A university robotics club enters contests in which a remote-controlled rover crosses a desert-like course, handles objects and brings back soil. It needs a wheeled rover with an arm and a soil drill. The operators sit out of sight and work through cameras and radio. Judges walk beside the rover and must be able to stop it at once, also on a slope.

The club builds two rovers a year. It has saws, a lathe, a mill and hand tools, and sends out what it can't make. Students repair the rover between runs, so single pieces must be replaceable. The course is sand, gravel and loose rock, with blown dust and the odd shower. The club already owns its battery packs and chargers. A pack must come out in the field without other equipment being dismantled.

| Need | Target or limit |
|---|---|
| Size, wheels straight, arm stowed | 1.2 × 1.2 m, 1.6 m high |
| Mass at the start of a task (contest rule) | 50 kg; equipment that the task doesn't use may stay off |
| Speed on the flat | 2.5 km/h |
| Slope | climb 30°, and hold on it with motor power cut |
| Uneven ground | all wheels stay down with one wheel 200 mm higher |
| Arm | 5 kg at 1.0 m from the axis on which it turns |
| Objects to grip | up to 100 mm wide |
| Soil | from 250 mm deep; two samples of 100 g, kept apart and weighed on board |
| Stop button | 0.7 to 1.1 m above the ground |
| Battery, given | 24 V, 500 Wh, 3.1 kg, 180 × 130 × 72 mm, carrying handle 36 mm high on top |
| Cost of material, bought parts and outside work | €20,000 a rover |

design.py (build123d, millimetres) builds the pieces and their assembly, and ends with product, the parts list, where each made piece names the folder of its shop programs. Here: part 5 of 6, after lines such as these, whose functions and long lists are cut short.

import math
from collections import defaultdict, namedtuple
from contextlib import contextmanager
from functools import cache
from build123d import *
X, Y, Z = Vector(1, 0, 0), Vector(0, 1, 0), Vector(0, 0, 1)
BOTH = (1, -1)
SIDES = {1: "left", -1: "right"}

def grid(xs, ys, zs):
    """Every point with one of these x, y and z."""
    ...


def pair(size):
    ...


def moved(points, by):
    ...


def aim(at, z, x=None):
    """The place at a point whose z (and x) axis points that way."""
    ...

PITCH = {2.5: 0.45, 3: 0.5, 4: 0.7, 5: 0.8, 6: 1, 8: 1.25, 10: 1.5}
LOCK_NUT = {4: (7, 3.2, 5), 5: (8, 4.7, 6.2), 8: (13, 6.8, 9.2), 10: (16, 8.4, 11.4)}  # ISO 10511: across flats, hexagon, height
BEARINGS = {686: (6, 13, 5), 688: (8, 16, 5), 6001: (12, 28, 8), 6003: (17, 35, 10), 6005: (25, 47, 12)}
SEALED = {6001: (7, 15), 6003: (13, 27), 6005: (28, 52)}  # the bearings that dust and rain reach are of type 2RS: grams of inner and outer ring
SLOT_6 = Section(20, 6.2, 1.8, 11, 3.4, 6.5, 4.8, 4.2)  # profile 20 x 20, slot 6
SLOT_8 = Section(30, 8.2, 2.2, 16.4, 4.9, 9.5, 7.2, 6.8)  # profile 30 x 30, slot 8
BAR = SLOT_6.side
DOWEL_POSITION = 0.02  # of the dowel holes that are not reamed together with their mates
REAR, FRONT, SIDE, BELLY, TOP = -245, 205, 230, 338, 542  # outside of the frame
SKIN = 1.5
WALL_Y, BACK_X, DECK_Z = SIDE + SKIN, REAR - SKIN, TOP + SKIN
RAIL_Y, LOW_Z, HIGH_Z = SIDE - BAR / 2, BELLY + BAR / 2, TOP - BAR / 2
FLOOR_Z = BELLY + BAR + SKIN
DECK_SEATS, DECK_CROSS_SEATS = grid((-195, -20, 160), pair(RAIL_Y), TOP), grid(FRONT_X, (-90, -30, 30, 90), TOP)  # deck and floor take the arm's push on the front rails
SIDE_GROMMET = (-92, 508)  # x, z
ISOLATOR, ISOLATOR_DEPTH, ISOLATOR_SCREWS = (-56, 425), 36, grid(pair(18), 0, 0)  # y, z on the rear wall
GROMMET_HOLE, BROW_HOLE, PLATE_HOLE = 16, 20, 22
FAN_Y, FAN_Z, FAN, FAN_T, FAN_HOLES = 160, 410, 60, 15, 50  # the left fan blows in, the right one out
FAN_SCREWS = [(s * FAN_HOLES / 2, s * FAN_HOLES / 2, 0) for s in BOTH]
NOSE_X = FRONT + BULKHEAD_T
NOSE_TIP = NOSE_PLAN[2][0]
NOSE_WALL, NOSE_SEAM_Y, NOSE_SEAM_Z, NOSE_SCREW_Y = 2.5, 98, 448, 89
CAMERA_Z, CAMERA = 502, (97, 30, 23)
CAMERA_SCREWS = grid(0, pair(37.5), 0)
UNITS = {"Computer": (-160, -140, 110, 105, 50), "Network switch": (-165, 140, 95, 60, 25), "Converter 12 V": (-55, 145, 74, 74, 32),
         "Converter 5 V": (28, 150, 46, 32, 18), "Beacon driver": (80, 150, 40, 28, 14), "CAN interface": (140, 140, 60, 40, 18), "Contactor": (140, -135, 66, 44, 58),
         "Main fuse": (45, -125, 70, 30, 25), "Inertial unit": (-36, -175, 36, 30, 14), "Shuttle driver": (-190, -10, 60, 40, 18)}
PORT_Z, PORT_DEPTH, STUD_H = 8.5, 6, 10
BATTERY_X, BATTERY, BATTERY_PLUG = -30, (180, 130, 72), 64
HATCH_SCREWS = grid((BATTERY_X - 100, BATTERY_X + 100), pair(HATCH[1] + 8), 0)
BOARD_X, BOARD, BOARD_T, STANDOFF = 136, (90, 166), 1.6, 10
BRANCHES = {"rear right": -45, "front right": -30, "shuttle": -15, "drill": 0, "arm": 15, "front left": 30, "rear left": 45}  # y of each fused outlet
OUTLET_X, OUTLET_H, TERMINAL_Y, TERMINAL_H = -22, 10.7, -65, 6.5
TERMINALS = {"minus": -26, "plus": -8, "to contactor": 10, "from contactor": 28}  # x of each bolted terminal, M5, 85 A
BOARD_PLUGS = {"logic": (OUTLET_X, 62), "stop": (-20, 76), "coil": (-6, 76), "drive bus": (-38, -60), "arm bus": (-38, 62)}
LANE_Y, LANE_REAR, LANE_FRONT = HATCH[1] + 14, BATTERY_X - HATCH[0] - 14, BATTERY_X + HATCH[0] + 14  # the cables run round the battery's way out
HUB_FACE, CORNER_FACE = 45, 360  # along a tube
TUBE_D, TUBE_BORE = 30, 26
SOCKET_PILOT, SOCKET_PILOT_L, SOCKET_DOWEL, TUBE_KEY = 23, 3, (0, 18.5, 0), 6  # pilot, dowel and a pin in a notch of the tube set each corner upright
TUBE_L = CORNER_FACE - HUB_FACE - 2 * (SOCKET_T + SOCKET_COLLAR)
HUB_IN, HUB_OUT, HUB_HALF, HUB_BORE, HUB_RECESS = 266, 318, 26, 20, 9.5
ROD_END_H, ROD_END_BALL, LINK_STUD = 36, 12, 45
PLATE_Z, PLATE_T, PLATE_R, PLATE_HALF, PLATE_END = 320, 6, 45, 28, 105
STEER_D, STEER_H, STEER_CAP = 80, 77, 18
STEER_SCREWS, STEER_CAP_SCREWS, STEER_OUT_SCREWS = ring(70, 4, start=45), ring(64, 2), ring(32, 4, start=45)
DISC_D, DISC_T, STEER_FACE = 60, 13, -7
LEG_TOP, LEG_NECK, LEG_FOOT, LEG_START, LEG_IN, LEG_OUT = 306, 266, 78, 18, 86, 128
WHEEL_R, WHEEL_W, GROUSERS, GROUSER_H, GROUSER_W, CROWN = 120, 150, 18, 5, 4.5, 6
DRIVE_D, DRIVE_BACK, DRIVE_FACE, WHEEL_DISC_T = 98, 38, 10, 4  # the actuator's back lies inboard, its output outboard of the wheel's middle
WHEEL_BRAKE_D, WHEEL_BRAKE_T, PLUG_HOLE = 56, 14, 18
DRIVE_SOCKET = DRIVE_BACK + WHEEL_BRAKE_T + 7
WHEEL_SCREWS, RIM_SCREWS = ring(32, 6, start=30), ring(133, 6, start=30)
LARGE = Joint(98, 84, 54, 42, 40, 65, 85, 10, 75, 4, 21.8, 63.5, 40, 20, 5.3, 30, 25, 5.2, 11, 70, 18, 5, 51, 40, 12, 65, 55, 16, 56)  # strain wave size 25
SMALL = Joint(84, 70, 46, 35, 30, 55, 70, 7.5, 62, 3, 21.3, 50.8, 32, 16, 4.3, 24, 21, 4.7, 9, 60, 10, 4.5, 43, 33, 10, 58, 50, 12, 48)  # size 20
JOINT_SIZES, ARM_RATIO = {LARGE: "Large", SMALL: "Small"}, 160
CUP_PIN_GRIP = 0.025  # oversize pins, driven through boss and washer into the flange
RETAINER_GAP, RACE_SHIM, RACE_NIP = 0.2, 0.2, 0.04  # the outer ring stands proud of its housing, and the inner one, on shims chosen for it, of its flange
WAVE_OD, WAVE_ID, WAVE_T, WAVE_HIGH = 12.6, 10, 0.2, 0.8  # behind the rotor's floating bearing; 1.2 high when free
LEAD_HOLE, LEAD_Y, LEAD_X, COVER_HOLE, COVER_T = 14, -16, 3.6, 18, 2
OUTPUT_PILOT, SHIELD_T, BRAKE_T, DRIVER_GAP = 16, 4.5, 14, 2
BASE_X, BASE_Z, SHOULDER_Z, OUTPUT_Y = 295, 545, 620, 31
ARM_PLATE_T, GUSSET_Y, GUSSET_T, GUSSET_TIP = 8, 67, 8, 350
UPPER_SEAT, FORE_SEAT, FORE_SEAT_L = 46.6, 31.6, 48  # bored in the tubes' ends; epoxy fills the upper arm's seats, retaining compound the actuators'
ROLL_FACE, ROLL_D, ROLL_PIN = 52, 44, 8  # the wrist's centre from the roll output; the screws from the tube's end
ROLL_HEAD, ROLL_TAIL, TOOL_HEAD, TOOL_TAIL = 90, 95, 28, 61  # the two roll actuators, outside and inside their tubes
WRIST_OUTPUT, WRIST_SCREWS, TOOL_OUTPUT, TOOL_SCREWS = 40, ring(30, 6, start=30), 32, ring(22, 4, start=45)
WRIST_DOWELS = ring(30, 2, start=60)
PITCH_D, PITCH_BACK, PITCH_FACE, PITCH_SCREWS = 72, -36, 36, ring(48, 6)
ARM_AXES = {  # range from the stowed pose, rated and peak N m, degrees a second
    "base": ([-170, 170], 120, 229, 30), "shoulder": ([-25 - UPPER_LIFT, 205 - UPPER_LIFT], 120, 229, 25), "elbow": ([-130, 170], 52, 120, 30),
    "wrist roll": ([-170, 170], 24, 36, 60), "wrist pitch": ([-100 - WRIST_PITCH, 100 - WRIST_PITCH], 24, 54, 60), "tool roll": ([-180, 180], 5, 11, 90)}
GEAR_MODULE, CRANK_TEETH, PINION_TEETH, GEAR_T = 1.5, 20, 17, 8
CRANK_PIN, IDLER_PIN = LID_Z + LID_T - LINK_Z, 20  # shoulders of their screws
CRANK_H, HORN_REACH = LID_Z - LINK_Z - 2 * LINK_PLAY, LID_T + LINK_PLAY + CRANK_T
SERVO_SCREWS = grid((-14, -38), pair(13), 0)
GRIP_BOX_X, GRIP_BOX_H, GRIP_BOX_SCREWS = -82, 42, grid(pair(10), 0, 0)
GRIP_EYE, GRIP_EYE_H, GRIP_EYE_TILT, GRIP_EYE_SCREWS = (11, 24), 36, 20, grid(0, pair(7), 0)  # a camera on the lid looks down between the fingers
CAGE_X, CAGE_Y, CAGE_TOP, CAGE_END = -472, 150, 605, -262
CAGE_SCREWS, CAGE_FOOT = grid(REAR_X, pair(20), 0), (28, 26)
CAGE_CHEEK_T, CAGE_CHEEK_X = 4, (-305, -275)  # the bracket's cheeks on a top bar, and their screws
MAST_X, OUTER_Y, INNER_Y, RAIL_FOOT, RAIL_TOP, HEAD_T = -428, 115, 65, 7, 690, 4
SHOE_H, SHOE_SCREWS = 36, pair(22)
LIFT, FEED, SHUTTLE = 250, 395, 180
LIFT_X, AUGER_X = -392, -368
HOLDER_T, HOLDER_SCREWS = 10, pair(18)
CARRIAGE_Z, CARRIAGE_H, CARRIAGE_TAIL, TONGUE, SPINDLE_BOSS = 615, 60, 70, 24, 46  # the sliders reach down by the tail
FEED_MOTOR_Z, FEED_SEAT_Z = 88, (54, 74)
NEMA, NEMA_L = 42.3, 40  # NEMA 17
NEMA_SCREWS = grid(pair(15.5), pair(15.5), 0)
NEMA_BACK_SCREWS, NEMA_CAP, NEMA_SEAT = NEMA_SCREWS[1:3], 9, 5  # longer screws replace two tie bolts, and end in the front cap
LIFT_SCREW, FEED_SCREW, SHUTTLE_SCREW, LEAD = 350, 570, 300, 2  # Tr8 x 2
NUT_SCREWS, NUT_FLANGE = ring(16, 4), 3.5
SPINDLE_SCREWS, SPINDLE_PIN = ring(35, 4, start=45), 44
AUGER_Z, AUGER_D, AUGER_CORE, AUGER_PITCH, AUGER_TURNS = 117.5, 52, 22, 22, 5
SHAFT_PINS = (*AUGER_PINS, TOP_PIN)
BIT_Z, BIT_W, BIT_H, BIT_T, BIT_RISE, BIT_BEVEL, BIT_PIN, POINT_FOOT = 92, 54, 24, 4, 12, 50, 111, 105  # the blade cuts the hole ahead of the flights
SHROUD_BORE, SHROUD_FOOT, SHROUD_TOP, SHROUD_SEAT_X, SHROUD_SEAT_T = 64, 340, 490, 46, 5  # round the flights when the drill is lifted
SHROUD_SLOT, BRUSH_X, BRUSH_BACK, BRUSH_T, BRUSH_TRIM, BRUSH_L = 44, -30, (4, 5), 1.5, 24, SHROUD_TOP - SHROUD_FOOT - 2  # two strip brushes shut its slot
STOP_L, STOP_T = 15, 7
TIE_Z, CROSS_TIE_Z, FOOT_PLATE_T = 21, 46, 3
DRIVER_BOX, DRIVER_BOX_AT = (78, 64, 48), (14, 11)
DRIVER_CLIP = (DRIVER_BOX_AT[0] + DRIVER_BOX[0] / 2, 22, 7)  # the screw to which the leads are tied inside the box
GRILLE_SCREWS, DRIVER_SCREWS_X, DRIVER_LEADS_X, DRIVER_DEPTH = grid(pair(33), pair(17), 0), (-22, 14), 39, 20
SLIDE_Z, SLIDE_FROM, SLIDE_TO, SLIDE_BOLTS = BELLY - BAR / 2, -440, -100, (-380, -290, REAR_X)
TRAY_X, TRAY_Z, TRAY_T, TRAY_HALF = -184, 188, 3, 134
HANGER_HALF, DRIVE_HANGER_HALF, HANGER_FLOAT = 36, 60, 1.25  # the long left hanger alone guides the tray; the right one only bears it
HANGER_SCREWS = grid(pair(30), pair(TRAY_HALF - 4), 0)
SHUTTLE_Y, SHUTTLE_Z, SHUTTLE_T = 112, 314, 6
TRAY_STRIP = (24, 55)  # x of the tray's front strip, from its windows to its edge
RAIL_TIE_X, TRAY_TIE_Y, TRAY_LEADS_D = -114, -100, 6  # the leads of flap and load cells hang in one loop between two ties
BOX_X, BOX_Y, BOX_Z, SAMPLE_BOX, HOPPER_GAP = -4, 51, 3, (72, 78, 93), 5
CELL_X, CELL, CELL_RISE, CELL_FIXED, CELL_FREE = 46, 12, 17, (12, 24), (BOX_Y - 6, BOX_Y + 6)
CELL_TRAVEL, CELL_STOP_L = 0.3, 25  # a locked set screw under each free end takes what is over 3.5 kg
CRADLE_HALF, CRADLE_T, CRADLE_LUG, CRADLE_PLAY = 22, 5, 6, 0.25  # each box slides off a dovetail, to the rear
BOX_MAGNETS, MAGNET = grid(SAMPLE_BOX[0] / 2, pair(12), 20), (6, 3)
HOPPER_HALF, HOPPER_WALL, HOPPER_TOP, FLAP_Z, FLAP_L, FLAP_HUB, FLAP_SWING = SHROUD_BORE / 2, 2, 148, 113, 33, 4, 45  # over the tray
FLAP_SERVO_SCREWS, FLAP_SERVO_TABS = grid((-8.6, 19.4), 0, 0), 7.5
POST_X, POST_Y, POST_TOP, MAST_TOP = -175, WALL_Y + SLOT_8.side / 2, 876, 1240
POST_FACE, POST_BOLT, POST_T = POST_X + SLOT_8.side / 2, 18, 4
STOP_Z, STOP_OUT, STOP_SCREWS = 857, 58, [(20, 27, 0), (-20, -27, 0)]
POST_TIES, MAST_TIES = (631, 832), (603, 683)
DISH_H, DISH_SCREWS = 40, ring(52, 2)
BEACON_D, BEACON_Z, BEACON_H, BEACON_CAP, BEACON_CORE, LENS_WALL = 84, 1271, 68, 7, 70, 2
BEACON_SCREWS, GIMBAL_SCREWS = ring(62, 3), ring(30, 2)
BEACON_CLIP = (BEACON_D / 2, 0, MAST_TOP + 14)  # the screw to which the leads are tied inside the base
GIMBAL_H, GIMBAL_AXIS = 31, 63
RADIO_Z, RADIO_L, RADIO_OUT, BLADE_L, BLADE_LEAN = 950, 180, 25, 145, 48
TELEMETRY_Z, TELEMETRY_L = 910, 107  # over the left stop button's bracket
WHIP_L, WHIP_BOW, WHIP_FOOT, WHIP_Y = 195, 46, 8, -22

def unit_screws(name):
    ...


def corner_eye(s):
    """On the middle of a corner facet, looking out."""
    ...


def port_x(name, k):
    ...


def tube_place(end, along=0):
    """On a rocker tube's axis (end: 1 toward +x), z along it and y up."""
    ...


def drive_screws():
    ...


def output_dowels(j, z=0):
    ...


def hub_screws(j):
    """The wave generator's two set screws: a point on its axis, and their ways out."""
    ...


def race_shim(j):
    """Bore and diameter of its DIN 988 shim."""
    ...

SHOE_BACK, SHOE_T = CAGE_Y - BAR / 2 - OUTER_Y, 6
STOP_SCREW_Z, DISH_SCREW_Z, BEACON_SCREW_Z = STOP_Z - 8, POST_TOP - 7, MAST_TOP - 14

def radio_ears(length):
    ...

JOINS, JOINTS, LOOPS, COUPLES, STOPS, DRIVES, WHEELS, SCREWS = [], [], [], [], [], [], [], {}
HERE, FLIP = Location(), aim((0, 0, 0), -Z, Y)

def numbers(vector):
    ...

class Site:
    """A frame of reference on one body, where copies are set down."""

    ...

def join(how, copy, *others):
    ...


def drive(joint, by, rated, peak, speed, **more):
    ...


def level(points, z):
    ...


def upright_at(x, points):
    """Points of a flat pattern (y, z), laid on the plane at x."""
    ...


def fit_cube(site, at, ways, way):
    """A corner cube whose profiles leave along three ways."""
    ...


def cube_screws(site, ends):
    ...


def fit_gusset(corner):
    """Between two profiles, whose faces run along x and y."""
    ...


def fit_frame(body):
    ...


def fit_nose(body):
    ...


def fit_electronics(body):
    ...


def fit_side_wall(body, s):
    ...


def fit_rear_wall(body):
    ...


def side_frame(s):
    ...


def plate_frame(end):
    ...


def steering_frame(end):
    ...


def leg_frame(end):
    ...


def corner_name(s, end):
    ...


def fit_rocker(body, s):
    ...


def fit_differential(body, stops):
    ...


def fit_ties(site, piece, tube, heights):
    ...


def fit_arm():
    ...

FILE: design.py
def fit_deck(body):
    brackets = [p for y in pair(CAGE_Y) for p in moved(CAGE_SCREWS, Vector(0, y, TOP))]
    body.slot_nuts(DECK_SEATS, Z, X)
    body.slot_nuts(brackets + DECK_CROSS_SEATS, Z, Y)
    body.put("Cage bracket", *[Pos(0, y) for y in pair(CAGE_Y)])
    body.screws("Button", 4, 10, level(brackets, DECK_Z + 4))
    with body.group("deck"):
        body.clinch_nuts(body.put("Deck", Pos(0, 0, TOP)), level(HATCH_SCREWS, TOP))
    body.screws("Button", 4, 6, level(DECK_SEATS + DECK_CROSS_SEATS, DECK_Z))
    body.put("Battery hatch", Pos(0, 0, DECK_Z))
    body.screws("Button", 4, 6, level(HATCH_SCREWS, DECK_Z + SKIN))


def fit_stop(site, place):
    """A stop with its end switch, on the slotted face that is z = 0 of place."""
    seat = site.at(place)
    seat.slot_nuts([(0, 0, 0)], Z, Y)
    stop = seat.put("Rail stop", travel=10)
    join("glue", stop, seat.put("End switch", travel=10))
    seat.screws("Button", 4, 12, [(0, 0, STOP_T)])
    return stop


def fit_cage(body):
    shoes = {}
    with body.group("cage", -X):
        body.put("Cage cross bar", *[aim((CAGE_X, BAR / 2 - CAGE_Y, z), Y, X) for z in (LOW_Z, CAGE_TOP)])
        for s in BOTH:
            y = s * CAGE_Y
            for z, up, piece in ((LOW_Z, Z, "Cage low bar"), (CAGE_TOP, -Z, "Cage top bar")):
                fit_cube(body, (CAGE_X, y, z), (X, Y * -s, up), Y * s)
                body.put(piece, aim((CAGE_X + BAR / 2, y, z), X, Y), way=X)
                cube_screws(body, [((CAGE_X, y, z), way) for way in (X, Y * -s)])
            body.put("Cage post", Pos(CAGE_X, y, LOW_Z + BAR / 2), way=-X)
            for z, up in ((LOW_Z, Z), (CAGE_TOP, -Z)):
                cube_screws(body, [((CAGE_X, y, z), up)])
                fit_gusset(body.at(aim(Vector(CAGE_X + BAR / 2, y, z) + up * BAR / 2, X.cross(up), X)))
                shoe = body.at(Pos(MAST_X, s * OUTER_Y, z) * Rot(0, 0, 90 - s * 90))
                shoe.slot_nuts(grid(SHOE_SCREWS, SHOE_BACK, 0), -Y, X)
                shoes[s, z] = shoe.put("Guide shoe", way=-Y, travel=30)
                shoe.screws("Button", 4, 12, grid(SHOE_SCREWS, SHOE_BACK - SHOE_T, 0), -Y)
        for s in BOTH:
            body.slot_nuts(grid(CAGE_CHEEK_X, [y + s * BAR / 2 for y in pair(CAGE_Y)], CAGE_TOP), Y * s, X)
        shroud, seats = body.at(Pos(AUGER_X, 0)), grid(SHROUD_SEAT_X, pair(CAGE_Y), BELLY + BAR)
        shroud.slot_nuts(seats, Z, X)
        with shroud.group("shroud", X, 160):
            holder = shroud.put("Auger shroud")
            for turn in (0, 180):
                brush = shroud.at(Pos(BRUSH_X, 0, SHROUD_TOP - BRUSH_L) * Rot(0, 0, turn))
                back, bristles = brush.step([brush.add("Brush back"), brush.add("Brush bristles")], Z, BRUSH_L + 2)
                join("glue", back, bristles, holder)
        shroud.screws("Button", 4, 10, moved(seats, Z * SHROUD_SEAT_T))
    body.screws("Cap", 5, 20, grid(CAGE_END + 8, pair(CAGE_Y), CAGE_TOP), X)
    for s in BOTH:
        body.screws("Button", 4, 10, grid(CAGE_CHEEK_X, [y + s * (BAR / 2 + CAGE_CHEEK_T) for y in pair(CAGE_Y)], CAGE_TOP), Y * s)
    body.slot_nuts(grid(SLIDE_BOLTS[:2], pair(CAGE_Y), BELLY), -Z, X, "Slot nut M5")
    body.slot_nuts(grid(SLIDE_BOLTS[2], pair(CAGE_Y), BELLY), -Z, Y, "Slot nut M5")
    _, right_rail = body.put("Slide rail", *[aim((SLIDE_FROM, y, SLIDE_Z), X, Y) for y in pair(CAGE_Y)], way=-Z)
    body.screws("Button", 5, 25, grid(SLIDE_BOLTS, pair(CAGE_Y), BELLY - BAR), -Z)
    return shoes, right_rail


def fit_lead_motor(name, site, way):
    """A stepper whose shaft is a lead screw; gives both."""
    site.joint(f"{name} screw", f"{name} screw")
    return site.step([site.add(f"{name.title()} motor"), site.on(f"{name} screw").add(f"{name.title()} screw")], way, 40)


def fit_lead_nut(name, site):
    nut = site.put(f"{name.title()} nut", travel=20)
    site.screws("Tapping", 2.9, 9.5, level(NUT_SCREWS, NUT_FLANGE))
    return nut


def lead_drive(name, motor, nut, sense, newtons, speed):
    COUPLES.append({"follows": f"{name} screw", "drive": name, "ratio": sense * 360 / LEAD, "between": [motor[1], nut], "unit": True})
    drive(name, motor, newtons, 1.5 * newtons, speed)


def fit_drill(body, shoes):
    holder = body.at(Pos(LIFT_X, -CAGE_Y, CAGE_TOP + BAR / 2))
    holder.slot_nuts(grid(HOLDER_SCREWS, 0, 0), Z, X)
    holder.put("Nut holder")
    holder.screws("Button", 4, 16, grid(HOLDER_SCREWS, 0, HOLDER_T))
    lift_nut = fit_lead_nut("lift", holder.at(Pos(0, CAGE_Y - OUTER_Y, HOLDER_T)))
    mast = Site("drill frame", Pos(MAST_X, 0))
    carriage = Site("drill carriage", Pos(MAST_X, 0, CARRIAGE_Z))
    spindle = carriage.at(Pos(AUGER_X - MAST_X, 0))
    auger = Site("auger", Pos(AUGER_X, 0))
    with mast.group("drill", Z, 700):
        mast.put("Drill rail", *[Pos(0, y, RAIL_FOOT) for y in pair(INNER_Y)])
        seats = grid(-BAR / 2, pair(INNER_Y), FEED_SEAT_Z)
        mast.slot_nuts(seats, -X, Z)
        mast.put("Feed bracket", way=-X)
        mast.screws("Button", 4, 12, moved(seats, X * -6), -X)
        feed = fit_lead_motor("feed", mast.at(Pos(0, 0, FEED_MOTOR_Z + NEMA_L)), Z)
        mast.screws("Cap", 3, 40, level(NEMA_BACK_SCREWS, FEED_MOTOR_Z - NEMA_SEAT), -Z)
        low_stop = fit_stop(mast, aim((0, INNER_Y - BAR / 2, CARRIAGE_Z - CARRIAGE_TAIL - FEED - STOP_L / 2), -Y, X))
        with mast.group("carriage", Z, 620):
            slider = carriage.put("Drill carriage")
            feed_nut = fit_lead_nut("feed", carriage.at(Pos(0, 0, CARRIAGE_H)))
            top = spindle.at(Pos(0, 0, CARRIAGE_H))
            motor = top.step([top.add("Spindle motor"), top.on("auger").add("Spindle shaft")])
            top.screws("Cap", 4, 12, level(SPINDLE_SCREWS, -6), -Z)
            outer, inner = spindle.bearing(6003, HERE, "auger", -Z)
            join("glue", slider, outer)
            chuck = spindle.on("auger").put("Auger spindle", way=-Z)
            shaft = auger.put("Auger shaft", way=-Z)
            auger.put("Auger", way=-Z, travel=140)
            point = auger.put("Auger point", way=-Z)
            join("press", shaft, *auger.put("Spring pin", *[aim((-AUGER_CORE / 2, 0, z), X) for z in SHAFT_PINS], way=X, travel=25))
            auger.put("Auger blade", aim((0, BIT_T / 2, BIT_Z), -Y, X), way=-Z, travel=20)
            join("press", point, auger.put("Spring pin", aim((0, -AUGER_CORE / 2, BIT_PIN), Y), way=-Y, travel=25))
            join("press", chuck, inner, auger.put("Spring pin", aim((-AUGER_CORE / 2, 0, CARRIAGE_Z + SPINDLE_PIN), X), way=X, travel=25))
        high_stop = fit_stop(mast, aim((0, INNER_Y - BAR / 2, CARRIAGE_Z + CARRIAGE_H + STOP_L / 2), -Y, X))
        head = mast.at(Pos(0, 0, RAIL_TOP + HEAD_T))
        with mast.group("head plate"):
            plate = mast.put("Head plate", Pos(0, 0, RAIL_TOP))
            join("snap", head.put("Screw bush"), plate)
        mast.put("Drill rail", *[Pos(0, y, RAIL_FOOT) for y in pair(OUTER_Y)], way=-Z)
        head.screws("Button", 5, 16, grid(0, pair(OUTER_Y) + pair(INNER_Y), 0))
        seat = head.at(Pos(LIFT_X - MAST_X, -OUTER_Y))
        lift = fit_lead_motor("lift", seat.at(FLIP), -Z)
        seat.screws("Cap", 3, 8, level(NEMA_SCREWS, -HEAD_T), -Z)
        box, (x, y), (_, width, height) = seat.at(Pos(0, 0, NEMA_L)), DRIVER_BOX_AT, DRIVER_BOX
        box.put("Driver box")
        box.screws("Cap", 3, 40, level(NEMA_BACK_SCREWS, NEMA_SEAT), depth=height)
        box.put("Drill driver", aim((x, y + width / 2 - 2.5, height / 2), -Y, X), way=-Y)
        box.screws("Button", 3, 8, moved(grid(DRIVER_SCREWS_X, y + width / 2, height / 2), X * x), Y)
        box.screws("Tapping", 2.9, 13, [DRIVER_CLIP], X)
        grille = box.at(aim((x, y - width / 2, height / 2), -Y, X))
        grille.put("Driver grille")
        grille.screws("Tapping", 2.9, 9.5, level(GRILLE_SCREWS, 3))
        down = fit_stop(mast, aim((0, OUTER_Y + BAR / 2, CAGE_TOP - BAR / 2 + SHOE_H + STOP_L / 2), Y, -X))
    up = fit_stop(mast, aim((0, OUTER_Y + BAR / 2, BELLY - LIFT - STOP_L / 2), Y, -X))
    for s in BOTH:
        middle, ys = s * (OUTER_Y + INNER_Y) / 2, (s * OUTER_Y, s * INNER_Y)
        mast.put("Foot plate", Pos(0, middle, RAIL_FOOT - FOOT_PLATE_T), way=X)
        mast.screws("Button", 5, 12, grid(0, ys, RAIL_FOOT - FOOT_PLATE_T), -Z)
        mast.slot_nuts(grid(BAR / 2, ys, TIE_Z), X, Z)
        mast.put("Foot tie", aim((BAR / 2, middle, TIE_Z), X, Z), way=X)
        mast.screws("Button", 4, 8, grid(BAR / 2 + FOOT_PLATE_T, ys, TIE_Z), X)
    mast.slot_nuts(grid(BAR / 2, pair(INNER_Y), CROSS_TIE_Z), X, Z)
    mast.put("Cross tie", aim((BAR / 2, 0, CROSS_TIE_Z), X, Z), way=X)
    mast.screws("Button", 4, 8, grid(BAR / 2 + FOOT_PLATE_T, pair(INNER_Y), CROSS_TIE_Z), X)
    body.joint("lift", mast.body, Z, [0, LIFT], (MAST_X, 0, CAGE_TOP), "slide")
    mast.joint("feed", carriage.body, -Z, [0, FEED], (0, 0, CARRIAGE_Z), "slide")
    spindle.joint("auger", "auger", -Z)
    lead_drive("lift", lift, lift_nut, -1, 200, 10)
    lead_drive("feed", feed, feed_nut, 1, 150, 10)
    drive("auger", motor, 6, 12, 1800)  # it drills at 150 rpm; in the shroud, 300 rpm throw the soil off with 1.1 g at the core and 2.6 g at the rim
    STOPS.extend({"joint": joint, "at": at, "between": between} for joint, at, between in (
        ("lift", 0, [down, shoes[1, CAGE_TOP]]), ("lift", LIFT, [up, shoes[1, LOW_Z]]), ("feed", 0, [slider, high_stop]), ("feed", FEED, [slider, low_stop])))


def fit_sample_box(tray, s):
    """The overload stop under a cell's free end, the cradle on it, and the box, which two pairs of magnets keep home."""
    stop, seat, pairs = tray.at(aim((CELL_X, s * BOX_Y, 0), -Z)), tray.at(Pos(BOX_X, s * BOX_Y)), []
    stop.put(f"Set screw M4x{CELL_STOP_L}", Pos(0, 0, CELL_STOP_L + CELL_TRAVEL - CELL_RISE), travel=CELL_STOP_L)
    stop.put("Lock nut M4", Pos(0, 0, TRAY_T), travel=10)
    for piece, way in (("Box cradle", -X), ("Sample box", X)):
        with seat.group(f"{SIDES[s]} {piece.lower()}", -X, 100):
            holder = seat.put(piece)
            pairs.append(seat.put("Magnet", *[aim(p, -way) for p in BOX_MAGNETS], way=way, travel=5))
        join("glue", holder, *pairs[-1])
        if piece == "Box cradle":
            tray.screws("Cap", 4, 16, grid(CELL_X, [s * y for y in CELL_FREE], CELL_RISE + CELL + CRADLE_LUG))
    for first, second in zip(*pairs):
        join("magnet", first, second)


RAIL_TIE, TRAY_TIE = aim((RAIL_TIE_X, -CAGE_Y, SLIDE_Z), -X, -Y), aim((TRAY_X + sum(TRAY_STRIP) / 2, TRAY_TIE_Y, TRAY_Z - TRAY_T / 2), Y, X)


def fit_shuttle(body, rail):
    shuttle = Site("shuttle", Pos(TRAY_X, 0))
    tray = shuttle.at(Pos(0, 0, TRAY_Z))
    with shuttle.group("shuttle", X, 140):
        plate = tray.put("Sample tray", Pos(0, 0, -TRAY_T))
        guide = shuttle.put("Drive hanger", Pos(0, CAGE_Y, SLIDE_Z))
        shuttle.put("Tray hanger", Pos(0, -CAGE_Y, SLIDE_Z) * Rot(0, 0, 180))
        tray.screws("Tapping", 3.5, 13, level(HANGER_SCREWS, -TRAY_T), -Z)
        nut = fit_lead_nut("shuttle", shuttle.at(aim((4, SHUTTLE_Y, SHUTTLE_Z), X, Y)))
        tray.put("Cell spacer", Pos(CELL_X, 0))
        for s in BOTH:
            tray.put("Load cell", Pos(CELL_X, 0, CELL_RISE + CELL / 2) * Rot(0, 0, 90 - s * 90), way=X, travel=30)
            tray.screws("Cap", 4, 30, grid(CELL_X, [s * y for y in CELL_FIXED], -TRAY_T), -Z)
            fit_sample_box(tray, s)
        flap, servo = tray.on("soil flap").at(aim((BOX_X, 0, FLAP_Z), X, Z)), tray.at(aim((BOX_X + HOPPER_HALF, 0, FLAP_Z), X, Y))
        vane = flap.put("Soil flap", way=X, travel=50)
        actuator = servo.step([servo.add("Flap servo"), servo.on(flap.body).add("Flap spline")], Z, 20)
        servo.screws("Tapping", 2.2, 6.5, level(FLAP_SERVO_SCREWS, FLAP_SERVO_TABS + 2.5))
        join("glue", vane, actuator[1], flap.put("Dowel 4x10", Pos(0, 0, -HOPPER_HALF - HOPPER_WALL - 0.2), way=-Z, travel=12))
    servo.joint(flap.body, flap.body, Z, [-FLAP_SWING, FLAP_SWING])
    drive(flap.body, actuator, 0.06, 0.18, 300)
    seat = body.at(aim((SLIDE_TO, SHUTTLE_Y, SHUTTLE_Z), X, Y))
    with seat.group("shuttle drive", Z, 320):
        seat.put("Shuttle bracket")
        motor = fit_lead_motor("shuttle", seat.at(Pos(0, 0, SHUTTLE_T) * FLIP), -Z)
        seat.screws("Cap", 3, 10, NEMA_SCREWS, -Z)
    body.screws("Button", 5, 16, [(SLIDE_TO + SHUTTLE_T, CAGE_Y, SLIDE_Z)], X)
    for at, side in ((0, 1), (SHUTTLE, -1)):
        stop = fit_stop(body, aim((TRAY_X - at + side * (DRIVE_HANGER_HALF + STOP_L / 2), CAGE_Y + BAR / 2, SLIDE_Z), Y, -Z))
        STOPS.append({"joint": "shuttle", "at": at, "between": [guide, stop]})
    fit_ties(body.at(RAIL_TIE), "Rail tie", rail, [0])
    fit_ties(Site(shuttle.body, TRAY_TIE), "Tray tie", plate, [0])
    body.joint("shuttle", shuttle.body, -X, [0, SHUTTLE], (TRAY_X, CAGE_Y, SLIDE_Z), "slide", after={"lift": LIFT})
    lead_drive("shuttle", motor, nut, -1, 100, 10)


def fit_post(body, piece, s, tie, heights):
    post, half = body.at(Pos(POST_X, s * POST_Y)), SLOT_8.side / 2
    fit_ties(post, tie, post.put(piece, Pos(0, 0, BELLY), way=Z), heights)
    post.slot_nuts(grid(half, 0, (LOW_Z, HIGH_Z)), X, Z, "Post nut")
    post.put("Post bracket", *[Pos(half, -s * half, z) * Rot(90 - s * 90, 0, 0) for z in (LOW_Z, HIGH_Z)], way=X, travel=10)
    post.screws("Button", 4, 10, grid(half + POST_BOLT, s * (POST_T - half), (LOW_Z, HIGH_Z)), Y * s)
    post.screws("Button", 5, 12, grid(half + POST_T, 0, (LOW_Z, HIGH_Z)), X)
    return post


def fit_stop_button(post, name, travel=80):
    """On a post whose outer face looks toward -y; the bracket slides down from the post's top with the button on it."""
    half = SLOT_8.side / 2
    post.slot_nuts(grid(half, 0, STOP_SCREW_Z), X, Z, "Post nut")
    with post.group(name, Z, travel):
        post.put("Stop bracket")
        station = post.at(Pos(0, -STOP_OUT, STOP_Z))
        station.step([station.add(piece) for piece in ("Stop base", "Stop lid", "Stop button")])
        station.screws("Cap", 4, 12, level(STOP_SCREWS, -4), -Z)
    post.screws("Button", 5, 12, grid(half + POST_T, 0, STOP_SCREW_Z), X)


def fit_posts(body):
    half = SLOT_8.side / 2
    post = fit_post(body, "Stop post", -1, "Post tie", POST_TIES)
    post.slot_nuts(grid(half, 0, DISH_SCREW_Z), X, Z, "Post nut")
    fit_stop_button(post, "right stop button")
    with post.group("satellite antenna"):
        post.put("Antenna holder")
        post.put("Satellite antenna", Pos(0, 0, POST_TOP + DISH_H))
        post.screws("Cap", 3, 10, level(DISH_SCREWS, POST_TOP + DISH_H - 4), -Z)
    post.screws("Button", 5, 12, grid(half + POST_T, 0, DISH_SCREW_Z), X)
    mast = fit_post(body, "Mast", 1, "Mast tie", MAST_TIES)
    fit_stop_button(mast.at(Rot(0, 0, 180)), "left stop button", MAST_TOP - STOP_Z + 30)
    for piece, place, length in (("Radio", Pos(half, 0, RADIO_Z), RADIO_L - 34), ("Telemetry radio", Pos(-half, 0, TELEMETRY_Z) * Rot(0, 0, 180), TELEMETRY_L)):
        radio = mast.at(place)
        radio.slot_nuts(radio_ears(length), X, Z, "Post nut")
        blades = [radio.add("Antenna blade", Pos(RADIO_OUT, 0, RADIO_L) * Rot(0, 0, turn)) for turn in (0, 180) if piece == "Radio"]
        radio.step([radio.add(piece)] + blades, X, 30)
        radio.screws("Button", 5, 12, moved(radio_ears(length), X * POST_T), X, 40)
    mast.slot_nuts([(half, 0, BEACON_SCREW_Z)], X, Z, "Post nut")
    base = mast.put("Beacon base")
    mast.screws("Button", 5, 12, [(half + POST_T, 0, BEACON_SCREW_Z)], X)
    mast.screws("Tapping", 2.9, 13, [BEACON_CLIP], X)
    join("glue", base, mast.put("Whip antenna", aim((0, WHIP_Y, MAST_TOP - 27), -Z, -X), way=-Z, travel=12))  # its SMA socket is glued in
    join("glue", base, mast.put("Beacon lamp", Pos(0, 0, BEACON_Z)))
    mast.put("Beacon lens", Pos(0, 0, BEACON_Z))
    cap = mast.at(Pos(0, 0, BEACON_Z + BEACON_H))
    gimbal = cap.at(Pos(0, 0, BEACON_CAP))
    fork = gimbal.on("camera fork")
    with cap.group("mast camera"):
        cap.put("Beacon cap")
        parts = gimbal.step([gimbal.add("Gimbal base"), fork.add("Gimbal fork"), gimbal.on("mast camera").add("Gimbal camera", Pos(0, 0, GIMBAL_AXIS))])
        cap.screws("Cap", 3, 12, GIMBAL_SCREWS, -Z)
    cap.screws("Tapping", 2.9, 13, level(BEACON_SCREWS, 3))
    gimbal.joint("camera pan", fork.body, Z, [-160, 160])
    fork.joint("camera tilt", "mast camera", Y, [-90, 25], Z * GIMBAL_AXIS)
    drive("camera pan", parts[:2], 0.03, 0.06, 90)
    drive("camera tilt", parts[1:], 0.03, 0.06, 90)


def fit_rover():
    body = Site("body")
    fit_frame(body)
    fit_nose(body)
    stops = fit_rear_wall(body)
    for s in BOTH:
        fit_side_wall(body, s)
    fit_electronics(body)
    for s in BOTH:
        fit_rocker(body, s)
    fit_differential(body, stops)
    fit_deck(body)
    shoes, right_rail = fit_cage(body)
    fit_drill(body, shoes)
    fit_shuttle(body, right_rail)
    fit_posts(body)
    fit_arm()


# ---- Pieces
BAR_ALLOY, SHEET_ALLOY, PROFILE_ALLOY, STEEL, NYLON = "aluminium 6061-T6", "aluminium 5052-H32", "aluminium 6063-T6", "stainless steel 303", "PA12"
STRONG_ALLOY = "aluminium 7075-T6"
BLACK, BLACK_METAL = "black plastic", "black anodised"


def made(material, finish, names):
    return {name: {"folder": name.lower().replace(" ", "_"), "material": material, "finish": finish} for name in names.split(", ")}


def bought(name, material, finish, grams, threads=None):
    return {"bought": name, "material": material, "finish": finish, "grams": grams, **({"threads": threads} if threads else {})}


def thread(d, depth, mouths, way=Z, male=False):
    return [{"male": male, "d": d, "pitch": PITCH[d], "from": numbers(Vector(p)), "to": numbers(Vector(p) + way * depth)} for p in mouths]


def slot_nut(section, slot, d, grams):
    return bought(f"hammer nut for profile {section.side}, slot {slot}, M{d}", "mild steel", "zinc steel", grams,
                  thread(d, section.shoulder + 1.7 - section.lip / 2, [(0, 0, -section.lip / 2)], -Z))


def floor_unit(piece, name, finish, grams):
    return {piece: bought(name, "PA6" if finish == BLACK else "aluminium", finish, grams, thread(4, 8, unit_screws(piece)))}


def radial_threads(d, depth, r, centre, ways=(X, Y, -X, -Y)):
    return [t for way in ways for t in thread(d, depth, [centre + way * r], -way)]


def joint_units(j, race, gear, motor, brake, grams):
    size, plug = JOINT_SIZES[j], radial_threads(j.screw, (j.hub - j.shaft) / 2, j.hub / 2, *hub_screws(j))
    rows = (("outer race", race, "bearing steel", "bright steel", None), ("inner race", race, "bearing steel", "bright steel", None),
            ("circular spline", gear, "cast iron", "grey steel", None), ("flexspline", gear, "alloy steel", "bright steel", None),
            ("wave generator", gear, "bearing steel", "bright steel", plug), ("stator", motor, "laminated steel", "copper", None),
            ("rotor", motor, "steel", "grey steel", None), ("lip seal", f"lip seal {j.head} x {j.head + 7} x 3, NBR", "rubber NBR", "black rubber", None),
            ("brake", brake, "steel", "black paint", None), ("brake disc", brake, "steel", "grey steel", None))
    return {f"{size} {part}": bought(name, material, finish, g, threads) for (part, name, material, finish, threads), g in zip(rows, grams)}


def lead_unit(axis, length, through_bolts=()):
    name = f"lead screw stepper motor 17 x 40, 1.7 A, Tr8 x {LEAD}, {length} long" + ", two of its tie bolts taken out" * bool(through_bolts)
    holes_ = thread(3, 4.5, [p for p in NEMA_SCREWS if p not in through_bolts], -Z) + thread(3, NEMA_CAP, through_bolts, -Z)
    return {f"{axis} motor": bought(name, "laminated steel", "black paint", 274, holes_), f"{axis} screw": bought(name, "stainless steel 304", "rolled steel", round(length / 3)),
            f"{axis} nut": bought(name, "brass", "brass", 14)}


def ball_bearing(number, side):
    if number in SEALED:
        return bought("sealed ball bearing {}-2RS, {} x {} x {}".format(number, *BEARINGS[number]), "bearing steel", "bright steel", SEALED[number][side])
    return {"bought": f"BEARING {number}"}

def piece_list():
    steering, wheel = "steering actuator 24 V 60 W, brushless, planetary 36 to 1, absolute encoder, CAN", "wheel actuator 24 V 200 W, brushless, planetary 10 to 1, spring-applied brake 1.3 N m, magnetic encoder, CAN"
    roll, pitch, tool = (f"{name} actuator 24 V {watts} W, brushless, {gearing}, {ARM_AXES[name][1]} N m, brake, absolute encoder, CAN" for name, watts, gearing in (
        ("wrist roll", 50, "high-torque planetary 400 to 1, crossed roller output"), ("wrist pitch", 50, "strain wave size 17, 100 to 1"), ("tool roll", 20, "strain wave size 11, 100 to 1")))
    servo = "worm gear servo 24 V, self-locking, 7 N m, 13 N m for seconds, 58 x 34 x 56, hexagon shaft 8"
    spindle = "planetary gear motor 42 mm, brushless, 24 V 250 W, 50 to 1, 300 rpm, cross-drilled shaft"
    micro = "micro servo 5 V with metal gears, 0.18 N m, spline 4.8"
    brush = f"strip brush, back {BRUSH_BACK[0]} x {BRUSH_BACK[1]}, with nylon bristles {BRUSH_TRIM} long bonded in, cut to {BRUSH_L}"
    rod_end = "rod end M8 with tapped shank and steel ball, 10 kN, 14 degrees"
    station, gimbal, radio = "emergency stop station 68 x 68, two NC contacts", "pan and tilt camera with two servo motors, PoE 4 W", "radio 2.4 GHz, PoE 8 W, with two blade antennas"
    return {
        **made(PROFILE_ALLOY, "aluminium", "Long rail, Cross rail, Front post, Rear post, Cage top bar, Cage low bar, Cage post, Cage cross bar, Drill rail, Slide rail, Stop post, Mast"),
        **made(SHEET_ALLOY, "aluminium", "Floor, Deck, Battery hatch, Motor bracket, Leg plate, Bar plate, Head plate, Foot plate, Foot tie, Gripper lid, Jaw strap"),
        **made("stainless steel 304", "bright steel", "Large race washer, Small race washer, Auger shaft"),
        **made("stainless steel 420", "grey steel", "Finger crank, Finger gear, Finger pinion, Auger blade"),
        **made(SHEET_ALLOY, BLACK_METAL, "Side panel, Rear panel, Sample tray, Wheel cap, Cross tie"),
        **made(STRONG_ALLOY, "aluminium", "Corner plate, Corner upright, Corner web, Shoulder stand"),
        **made(STRONG_ALLOY, BLACK_METAL, "Wall plate, Bulkhead"),
        **made(SHEET_ALLOY, "dark grey anodised", "Wheel disc"),
        **made(BAR_ALLOY, BLACK_METAL, "Bar post, Pivot housing, Palm plate, Jaw plate, Forearm root, Wrist bracket, Wrist arm"),
        **made(BAR_ALLOY, "aluminium", "Rocker hub, Tube socket, Bar hub, Bar spacer, Bar sleeve, Ball spacer, Steering disc, Leg head, Arm plate, Arm gusset, "
                                       "Arm spigot, Upper arm tube, Upper arm collar, Forearm collar, Forearm tube, Crank spacer"),
        **{name: piece for size in JOINT_SIZES.values() for name, piece in {
            **made(BAR_ALLOY, "aluminium", f"{size} output flange, {size} retainer, {size} end shield, {size} front plate, {size} back plate"),
            **made(BAR_ALLOY, BLACK_METAL, f"{size} gear housing, {size} motor housing, {size} yoke"),
            **made(STEEL, "bright steel", f"{size} rotor shaft"),
            **made(NYLON, BLACK, f"{size} joint cover")}.items()},
        **made(STEEL, "bright steel", "Pivot shaft, Auger spindle, Auger point"),
        **made("acrylic", "clear", "Beacon lens"),
        **made("rubber", "black rubber", "Finger pad, Tyre wall"),
        **made(NYLON, BLACK, "Handle, Left cheek, Right cheek, Brow, Chin, Battery clamp, Hub cap, Tube gusset, Left link clamp, Right link clamp, Clamp cap, Bar stop, Steering cap, Leg filler, "
                             "Shoulder dome, Dome bracket, Wrist hood, Palm, Gripper cap, Crank body, Finger idler, Cage bracket, Guide shoe, Rail stop, Driver box, "
                             "Driver grille, Feed bracket, Drill carriage, Auger, Auger shroud, Tray hanger, Drive hanger, Cell spacer, Soil flap, Shuttle bracket, "
                             "Antenna holder, Beacon base, Beacon cap"),
        **made(NYLON, "#3c3d42 plastic", "Corner fairing, Rim"),
        **made("TPU", "#5c524e plastic", "Tyre"),
        **made(NYLON, "#ff6a13 plastic", "Bar block, Nut holder, Stop bracket"),
        **made(NYLON, "#e8321a plastic", "Motor cover"),
        **made(NYLON, "#e6c619 plastic", "Camera bezel, Finger tip"),
        **made(NYLON, "white plastic", "Sample box, Box cradle"),
        "Power board": {"folder": "power_board", "material": "FR4", "finish": "green"},
        **joint_units(LARGE, "crossed roller bearing 40 x 65 x 10", "strain wave reducer, high-torque cup set 25, 160 to 1, 140 N m mean, 229 N m peak, boss reamed for four pins",
                      "frameless torque motor 70 x 18, 24 V, 1.25 N m, Hall sensors", "spring-applied brake 56 x 14, 24 V 7 W, 1.3 N m", (93, 67, 210, 84, 126, 271, 113, 3, 175, 25)),
        **joint_units(SMALL, "crossed roller bearing 30 x 55 x 10", "strain wave reducer, high-torque cup set 20, 160 to 1, 64 N m mean, 120 N m peak, boss reamed for four pins",
                      "frameless torque motor 60 x 10, 24 V, 0.5 N m, Hall sensors", "spring-applied brake 48 x 14, 24 V 6 W, 0.6 N m", (74, 52, 130, 56, 84, 138, 54, 3, 115, 20)),
        **{f"{size} race shim": bought("shim DIN 988 {} x {} x {}, chosen in steps of 0.02".format(*race_shim(j), RACE_SHIM), "spring steel", "bright steel", 1.1) for j, size in JOINT_SIZES.items()},
        "Wave washer": {**bought(f"wave spring washer for a bore of 13, {WAVE_OD} x {WAVE_ID} x {WAVE_T}, 15 N", "spring steel", "bright steel", 0.07), "flexible": True},
        "Loom plug": bought("plug XT30 (2+2) with boot, 15 A and CAN", "PA6", "#e6c619 plastic", 2.5),
        "Brush back": bought(brush, "aluminium", "aluminium", 5), "Brush bristles": {**bought(brush, "PA6", BLACK, 3), "flexible": True},
        "Magnet": {"bought": "MAGNET {}x{}".format(*MAGNET)},
        "Encoder magnet": bought("diametric encoder magnet 6 x 1", "neodymium", "nickel", 0.2),
        "Joint driver": bought("servo driver 24 V 20 A with battery-backed multi-turn absolute encoder and brake output, CAN, two XT30 (2+2) sockets, 57 mm round", "FR4", "green", 20),
        "Steering actuator": bought(steering, "aluminium", BLACK_METAL, 660, thread(4, 9, STEER_SCREWS) + thread(3, 8, level(STEER_CAP_SCREWS, STEER_H), -Z)),
        "Steering output": bought(steering, "steel", "bright steel", 90, thread(5, 11, level(STEER_OUT_SCREWS, STEER_FACE))),
        "Wheel actuator": bought(wheel, "aluminium", BLACK_METAL, 720, thread(4, 9, drive_screws())),
        "Wheel output": bought(wheel, "steel", "bright steel", 80, thread(4, 11, level(WHEEL_SCREWS, DRIVE_FACE), -Z)),
        "Roll actuator": bought(roll, "steel", "bright steel", 850, radial_threads(3, 8, FORE_SEAT / 2, Z * (ROLL_HEAD + ROLL_PIN))),
        "Roll output": bought(roll, "steel", "bright steel", 70, thread(4, 8, WRIST_SCREWS)),
        "Tool actuator": bought(tool, "aluminium", BLACK_METAL, 270, radial_threads(3, 8, FORE_SEAT / 2, Z * (TOOL_HEAD + ROLL_PIN))),
        "Tool output": bought(tool, "steel", "bright steel", 40, thread(4, 8, TOOL_SCREWS)),
        "Pitch actuator": bought(pitch, "aluminium", BLACK_METAL, 710, thread(4, 8, level(PITCH_SCREWS, PITCH_FACE - PITCH_BACK), -Z)),
        "Pitch output": bought(pitch, "steel", "bright steel", 70, thread(4, 8, WRIST_SCREWS)), "Pitch socket": bought(pitch, "PA6", "#ff6a13 plastic", 4),
        "Gripper servo": bought(servo, "aluminium", BLACK_METAL, 340, thread(3, 7, SERVO_SCREWS)),
        "Servo horn": bought(servo, "steel", "bright steel", 18, thread(4, 10, [(0, 0, 0.3 - HORN_REACH - GEAR_T)])),
        "Pinion washer": bought("large washer ISO 7093 M4, 4.3 x 12 x 1", "mild steel", "zinc steel", 0.8),
        "Gripper controller": bought("servo driver 24 V 6 A, CAN, cased", "ABS", BLACK, 55, thread(3, 7, GRIP_BOX_SCREWS)),
        "Spindle motor": bought(spindle, "steel", "black paint", 690, thread(4, 8, SPINDLE_SCREWS)), "Spindle shaft": bought(spindle, "steel", "bright steel", 12),
        **lead_unit("Lift", LIFT_SCREW, NEMA_BACK_SCREWS), **lead_unit("Feed", FEED_SCREW, NEMA_BACK_SCREWS), **lead_unit("Shuttle", SHUTTLE_SCREW),
        "Drill driver": bought("motor driver 24 V, two steppers 2 A and one brushless motor 25 A, which draws 12 A at most, CAN", "aluminium", BLACK_METAL, 45, thread(3, 7, grid(DRIVER_SCREWS_X, 0, 0))),
        "End switch": bought("optical proximity switch 5 V, 12 x 4.5 x 4", "ABS", BLACK, 1),
        "Flap servo": bought(micro, "ABS", BLACK, 12), "Flap spline": bought(micro, "brass", "brass", 1),
        "Load cell": bought("single-point load cell 3 kg", "aluminium", "aluminium", 20, thread(4, CELL, grid(0, CELL_FIXED + CELL_FREE, -CELL / 2))),
        **floor_unit("Computer", "embedded computer 12 V 25 W, cased", BLACK_METAL, 480), **floor_unit("Network switch", "Ethernet switch, 5 ports, 12 V in, with 30 W of power over Ethernet (PoE)", BLACK_METAL, 180),
        **floor_unit("Converter 12 V", "DC converter 24 V to 12 V 10 A", "aluminium", 270), **floor_unit("Converter 5 V", "DC converter 24 V to 5 V 3 A", BLACK, 45),
        **floor_unit("Beacon driver", "LED controller 5 V 3 A, USB", BLACK, 20),
        **floor_unit("CAN interface", "USB to CAN interface, two buses, 5 V", BLACK, 40), **floor_unit("Contactor", "contactor 24 V 100 A with precharge", BLACK, 190),
        **floor_unit("Main fuse", "fuse holder with 60 A strip fuse", BLACK, 50), **floor_unit("Inertial unit", "inertial unit 5 V, USB", "#ff6a13 paint", 25),
        **floor_unit("Shuttle driver", "stepper driver 24 V 2 A with two load cell inputs and a 5 V servo output, CAN", BLACK_METAL, 50),
        "Isolator": bought("battery isolator switch 48 V 100 A, panel mounting", "PA6", "#e0201a plastic", 85, thread(4, 8, ISOLATOR_SCREWS)),
        "Screw bush": bought("clip bearing 8 x 10 for a plate of 4, slit", "acetal (POM)", BLACK, 0.4),
        "Whip antenna": bought("whip antenna 868 MHz, SMA", "PVC", BLACK, 12),
        "Battery": bought("lithium-ion pack 24 V 500 Wh with protection board, thermistor and carrying handle, XT90", "ABS", "#23408e plastic", 3100),
        "Fan": bought("fan 60 x 15, 12 V 1.5 W", "PBT", BLACK, 35, thread(4, FAN_T, FAN_SCREWS)),
        "Fan filter": bought("dust filter for a 60 mm fan, frame with a washable foam pad, 45 ppi", "ABS", BLACK, 8),
        "Depth camera": bought("stereo depth camera 5 V 5 W, USB", "aluminium", "#2b2b30 paint", 90, thread(4, 8, CAMERA_SCREWS, X)),
        "Corner camera": bought("three-lens wide-angle camera 5 V 2 W, USB", "ABS", "#2b2b30 plastic", 25),
        "Wrist camera": bought("camera, PoE 2 W, with a second port that passes it on, cased", "ABS", BLACK, 25),
        "Gripper camera": bought("wide-angle camera, 120 degrees, PoE 2 W, cased", "ABS", BLACK, 25, thread(3, 7, GRIP_EYE_SCREWS)),
        "Stop base": bought(station, "PC", BLACK, 70, thread(4, 9, STOP_SCREWS)), "Stop lid": bought(station, "PC", "#f5c400 plastic", 45),
        "Stop button": bought(station, "PA6", "#e0201a plastic", 55),
        "Satellite antenna": bought("satellite receiver with antenna 5 V, USB", "ABS", BLACK, 60, thread(3, 7, DISH_SCREWS)),
        "Beacon lamp": bought("LED matrix 5 V 6 W, addressable RGB, 5 x 20, on a flexible board with a socket on its back", "polyimide", "#d6ffc4 plastic", 20),
        "Gimbal base": bought(gimbal, "ABS", BLACK, 45, thread(3, 8, GIMBAL_SCREWS)), "Gimbal fork": bought(gimbal, "ABS", BLACK, 20), "Gimbal camera": bought(gimbal, "ABS", BLACK, 35),
        "Radio": bought(radio, "ASA", "white plastic", 170), "Antenna blade": bought(radio, "ASA", "white plastic", 15),
        "Telemetry radio": bought("telemetry radio 868 MHz 5 V 1 W, USB", "ABS", BLACK, 70),
        "Rocker tube": bought(f"carbon tube {TUBE_D} x {TUBE_BORE}, cut to {TUBE_L}, each end countersunk and notched 3 wide", "carbon fibre", "#2a2a2e plastic", 80),
        "Rod end": bought(rod_end, "zinc steel", "zinc steel", 33, thread(8, 16, [(0, 0, -ROD_END_H)])), "Rod end ball": bought(rod_end, "bearing steel", "chrome", 10),
        "Corner cube": bought("corner cube for three profiles 20 x 20", "aluminium", "aluminium", 12),
        "Cage gusset": bought("angle bracket 22 x 22 x 18 for profile 20", "aluminium", "aluminium", 6),
        "Post bracket": bought("angle bracket 30 x 30 x 24 for profile 30", "aluminium", BLACK_METAL, 15),
        "Slot nut M4": slot_nut(SLOT_6, 6, 4, 1.2), "Slot nut M5": slot_nut(SLOT_6, 6, 5, 1.1), "Post nut": slot_nut(SLOT_8, 8, 5, 3.5),
        **{piece: bought(f"cable grommet, rubber, {hole} x {hole - 4} x {wall}", "rubber", "black rubber", 1)
           for piece, hole, wall in (("Grommet", GROMMET_HOLE, SKIN), ("Brow grommet", BROW_HOLE, NOSE_WALL), ("Plate grommet", PLATE_HOLE, ARM_PLATE_T))},
        "Corner grommet": bought(f"cable bush with collar, rubber, {SOCKET_PILOT} x {PLUG_HOLE}", "rubber", "black rubber", 1),
        "Cover grommet": bought(f"split cable grommet for two cables of 6, rubber, hole {COVER_HOLE} x {COVER_T}", "rubber", "black rubber", 2),
        **{f"Cup pin {j.screw}x{j.boss_screw}": bought(f"hardened dowel pin {j.screw} x {j.boss_screw}, {CUP_PIN_GRIP} oversize", "bearing steel", "bright steel", grams) for j, grams in ((LARGE, 1.6), (SMALL, 0.7))},
        "Standoff": bought("hexagon standoff M3 x 10, female-female, 5.5 across flats", "brass", "brass", 1.6, thread(3, STANDOFF, [(0, 0, 0)])),
        "Bar pin": bought("shoulder screw ISO 7379 12 x 40, M10", "alloy steel", "blackened steel", 60, thread(10, 16, [(0, 0, 0)], -Z, True)),
        **{piece: bought(f"shoulder screw ISO 7379 6 x {length}, M5", "alloy steel", "blackened steel", grams, thread(5, 9.5, [(0, 0, 0)], -Z, True))
           for piece, length, grams in (("Crank pin", CRANK_PIN, 10), ("Idler pin", IDLER_PIN, 8))},
        "Pivot circlip": bought("external circlip DIN 471 25 x 1.2", "spring steel", "blackened steel", 2),
        "Spring pin": bought("slotted spring pin ISO 8752 4 x 22", "spring steel", "blackened steel", 1.3),
        **{piece: bought("cable tie 3.6 x 200, nylon", "PA6", BLACK, 1) for piece in ("Forearm tie", "Roll tie")},
        **{piece: bought("cable tie 3.6 x 140, nylon", "PA6", BLACK, 0.7) for piece in ("Post tie", "Rail tie", "Tray tie")},
        "Upper arm tie": bought("cable tie 3.6 x 250, nylon", "PA6", BLACK, 1.2), "Mast tie": bought("cable tie 3.6 x 200, nylon, natural", "PA6", "white plastic", 1),
        "Link stud": {"bought": f"ROD M8x{LINK_STUD}"}, "Jam nut": {"bought": "ISO4035 M8"}, "Clinch nut": {"bought": "CLINCH M4"}, "Dowel": {"bought": "ISO2338 6x12"},
        **{f"Dowel {size}": {"bought": f"ISO2338 {size}"} for size in ("3x6", "4x10")},
        **{f"Set screw {size}": {"bought": f"ISO4026 {size}"} for size in ("M3x6", "M4x8", f"M4x{CELL_STOP_L}")},
        **{f"Lock nut M{d}": {"bought": f"ISO10511 M{d}"} for d in LOCK_NUT},
        **{f"{side} ring {number}": ball_bearing(number, k) for number in BEARINGS for k, side in enumerate(("Inner", "Outer"))},
        **SCREWS}


def close_dowels(datums, points):
    return {"datums": [numbers(Vector(p)) for p in datums], "features": [{"at": numbers(Vector(p)), "size": "H7", "position": DOWEL_POSITION} for p in points]}


def tolerance_list():
    """Pin holes are reamed through both pieces, screwed up as they will stay, and a flexspline's boss guides the reamer for its pins.

    Where both holes are blind, or one lies in a bought actuator, the jig holds their position instead."""
    joint = (("race washer", "output flange"), ("front plate", "gear housing"), ("front plate", "yoke"))
    seat = (0, OUTPUT_PILOT / 2 + 2, 0)
    return {"together": [*[[f"{size} {part}" for part in parts] for size in JOINT_SIZES.values() for parts in joint],
                         ["Arm plate", "Large gear housing"], ["Shoulder stand", "Large output flange"], ["Leg plate", "Leg head"], ["Corner upright", "Tube socket"]],
            "Small output flange": close_dowels([seat, (OUTPUT_PILOT / 2, 0, -1)], output_dowels(SMALL, 3)),
            "Forearm root": close_dowels([seat, (0, 0, 1)], output_dowels(SMALL, 3)),
            "Wrist bracket": close_dowels([(0, 0, -ROLL_FACE)], level(WRIST_DOWELS, 3 - ROLL_FACE)),
            "Wrist arm": close_dowels([(PITCH_FACE, 0, 0)], upright_at(PITCH_FACE + 3, WRIST_DOWELS))}


# ---- Cables
RED_WIRE, BLACK_WIRE, WHITE_WIRE = "red rubber", "black rubber", "white plastic"
BODY = Site("body")
BOARD_TOP = FLOOR_Z + STANDOFF + BOARD_T


def cable(d, finish, stations):
    """Each station is (site, point), or (site, point, heading) where a hole or a plug sets the heading."""
    points, through = [Vector(site.point(p)) for site, p, *_ in stations], []
    for k, (site, _, *heading) in enumerate(stations):
        near = points[max(k - 1, 0):k + 2]
        ahead = sum(((b - a).normalized() for a, b in zip(near, near[1:])), Vector())
        through.append([site.body, numbers(points[k]), site.way(heading[0]) if heading else numbers(ahead.normalized())])
    return {"d": d, "finish": finish, "through": through}


def free(site, *points):
    return [(site, p) for p in points]


def backward(stations):
    return [(site, p, *[-Vector(way) for way in heading]) for site, p, *heading in reversed(stations)]


def port(unit, k, s, lead=15):
    """Out of a socket in a floor unit's side, and up."""
    x, y, _, width, _ = UNITS[unit]
    mouth = Vector(x + port_x(unit, k), y + s * width / 2, FLOOR_Z + PORT_Z)
    return [(BODY, mouth - Y * s * PORT_DEPTH, Y * s), (BODY, mouth, Y * s), (BODY, mouth + (Y * s + Z) * lead, Z)]


def stud(unit, s):
    x, y, length, _, height = UNITS[unit]
    return [(BODY, (x + s * length / 4, y, FLOOR_Z + height + STUD_H), Z)]


def plug(name):
    if name in TERMINALS:
        return [(BODY, (BOARD_X + TERMINALS[name], TERMINAL_Y, BOARD_TOP + TERMINAL_H), Z)]
    x, y = BOARD_PLUGS.get(name) or (OUTLET_X, BRANCHES[name])
    return [(BODY, (BOARD_X + x, y, BOARD_TOP + OUTLET_H), Z)]


def over(start, z):
    site, p, _ = start[-1]
    return Vector(*site.point(p)[:2], z)


def bends(points, bend):
    """The stations that round each corner of a run."""
    stations = []
    for before, corner, behind in zip(points, points[1:], points[2:]):
        for other, sense in ((before, -1), (behind, 1)):
            way = (other - corner).normalized()
            stations.append((BODY, corner + way * min(bend, (other - corner).length / 2 - 0.5), way * sense))
    return stations


def arch(start, end, z, *corners, bend=20):
    """From one rising lead over to another, level at height z and round these corners."""
    a, b = over(start, z), over(end, z)
    return start + bends([a - Z * 3 * bend, a, *[Vector(x, y, z) for x, y in corners], b, b - Z * 3 * bend], bend) + backward(end)


def along(start, z, *corners, bend=20):
    """From a rising lead, level at height z and round these corners, to the last of them."""
    a, run = over(start, z), [Vector(x, y, z) for x, y in corners]
    return start + bends([a - Z * 3 * bend, a, *run], bend) + [(BODY, run[-1], (run[-1] - [a, *run][-2]).normalized())]


def sideways(start, z, way, onward, bend=20):
    """From a rising lead over to a station, where it goes on level."""
    a = over(start, z)
    return start + [(BODY, a - Z * bend, Z), (BODY, a + Vector(way).normalized() * bend, way)] + onward


def supply_cables():
    plus, minus = ([(BODY, (BATTERY_X + BATTERY_PLUG, y, FLOOR_Z + BATTERY[2] + 10), Z)] for y in pair(-5))
    rear_left, front_left = (LANE_REAR, LANE_Y), (LANE_FRONT, LANE_Y)
    heavy = [(RED_WIRE, plus, stud("Main fuse", -1), 465), (BLACK_WIRE, minus, plug("minus"), 465),
             (RED_WIRE, plug("to contactor"), stud("Contactor", -1), 450), (RED_WIRE, plug("from contactor"), stud("Contactor", 1), 450)]
    light = [(plug("coil"), port("Contactor", 0, -1), 480), (plug("logic"), port("Converter 12 V", 2, -1), 426, front_left), (port("Converter 12 V", 1, -1), port("Converter 5 V", 0, -1), 412),
             (port("Converter 5 V", 1, -1), port("Beacon driver", 0, -1), 406), (port("Converter 12 V", 0, -1), port("Computer", 3, -1), 462, rear_left),
             (port("Converter 12 V", 0, 1), port("Network switch", 4, 1), 410), (port("Computer", 0, 1), port("Network switch", 0, -1), 420),
             (port("Computer", 4, -1), port("Inertial unit", 0, -1), 420), (port("Computer", 1, 1), port("CAN interface", 0, 1), 500, (LANE_REAR - 20, LANE_Y + 20)),
             (port("Computer", 2, -1), port("Beacon driver", 1, -1), 504, (LANE_REAR - 8, LANE_Y + 8)), (port("CAN interface", 0, -1), plug("arm bus"), 440),
             (port("CAN interface", 1, -1), plug("drive bus"), 490), (plug("shuttle"), port("Shuttle driver", 2, -1), 472, front_left, rear_left)]
    fans = [along(port("Converter 12 V", k, 1), z, *corners, bend=15) + [(BODY, (REAR + FAN_T / 2, y, FAN_Z + FAN / 2), -Z)]
            for k, y, z, corners in ((1, FAN_Y, 470, [(REAR + 35, FAN_Y)]), (2, -FAN_Y, 485, [(-190, 130), (-190, -FAN_Y), (REAR + 30, -FAN_Y)]))]
    (y, z), studs = ISOLATOR, REAR + ISOLATOR_DEPTH + STUD_H
    switched = [along(start, 450, *corners) + [(BODY, (studs, y + dy, z), -X)]
                for start, dy, corners in ((stud("Main fuse", 1), -10, [(-110, -LANE_Y - 8)]), (plug("plus"), 10, [(LANE_FRONT - 20, -LANE_Y), (-125, -LANE_Y + 4)]))]
    return [cable(6, RED_WIRE, way) for way in switched] + [cable(6, finish, arch(a, b, z)) for finish, a, b, z in heavy] + \
        [cable(4, BLACK_WIRE, arch(*way, bend=15)) for way in light] + [cable(3, RED_WIRE, way) for way in fans]


def corner_cables(s, end):
    name, x = corner_name(s, end), end * 3.6
    rocker = Site(f"{SIDES[s]} rocker", side_frame(s))
    tube, plate, steering = rocker.at(tube_place(end)), rocker.at(plate_frame(end)), rocker.at(steering_frame(end))
    leg = rocker.at(leg_frame(end)).on(f"{name} leg")
    inner = rocker.on("body")
    loom = sideways(plug(name), 452 + 5 * s * end, Y * s, [(BODY, (LANE_FRONT - 8, s * (LANE_Y + 12), 452 + 5 * s * end)), (inner, (x + s * 20, 150, 18)), (inner, (x, 195, 0), Y), (rocker, (x, HUB_IN + 2, 3), Y), (tube, (0, 0, 16), Z),
                    (tube, (0, 0, CORNER_FACE + PLATE_T + 4), Z), (plate, (54, 0, 64), Z), (steering, (end * 46, 32, 86)), (steering, (end * 17, 45, STEER_H + 7), (-end, -0.2, 0)),
                    (steering, (end * 5, 26, STEER_H + 5), -Y), (steering, (end * 5, 6, STEER_H + 4), -Y)])
    loop = [(steering, (-end * 5, 6, STEER_H + 5), Y), (steering, (0, STEER_D / 2 + 12, STEER_H + 8), Y), *free(steering, (-end * 8, 94, 56), (-end * 28, 132, 0)),
            *free(leg, (-end * 78, 146, 286), (-end * 30, 166, 280)), (leg, (0, 120, 267), -Y - Z), (leg, (0, 98, 226), -Z), (leg, (0, 117, WHEEL_R + 30), -Z),
            (leg, (0, LEG_IN, WHEEL_R), -Y), (leg, (0, DRIVE_SOCKET, WHEEL_R), -Y)]
    return [cable(6, BLACK_WIRE, loom), cable(9, BLACK_WIRE, loop)]


def nose_cables():
    depth = along(port("Computer", 4, 1, 12), 478, (-60, -LANE_Y), (LANE_FRONT, -LANE_Y), bend=15) + [
        (BODY, (NOSE_X, -32, 478), X), (BODY, (BASE_X, -57, 490), X), (BODY, (352, -22, 500)), (BODY, (NOSE_TIP, 0, CAMERA_Z), X)]
    eyes = [along(lead, z, *corners, (140, s * 140), bend=15) + [(BODY, (NOSE_X, s * 140, 470), X), (BODY.at(corner_eye(s)), (0, 0, -40), Z), (BODY.at(corner_eye(s)), (0, 0, -8), Z)]
            for s, lead, z, corners in ((1, port("Computer", 2, 1), 510, [(LANE_REAR, 140)]), (-1, port("Computer", 1, -1), 470, []))]
    return [cable(4, BLACK_WIRE, way) for way in (depth, *eyes)]


def through_wall(s, dx, dz):
    x, z = SIDE_GROMMET
    return [(BODY, (x + dx, s * (SIDE - 25), z + dz), Y * s), (BODY, (x + dx, s * (WALL_Y + 4), z + dz), Y * s)]
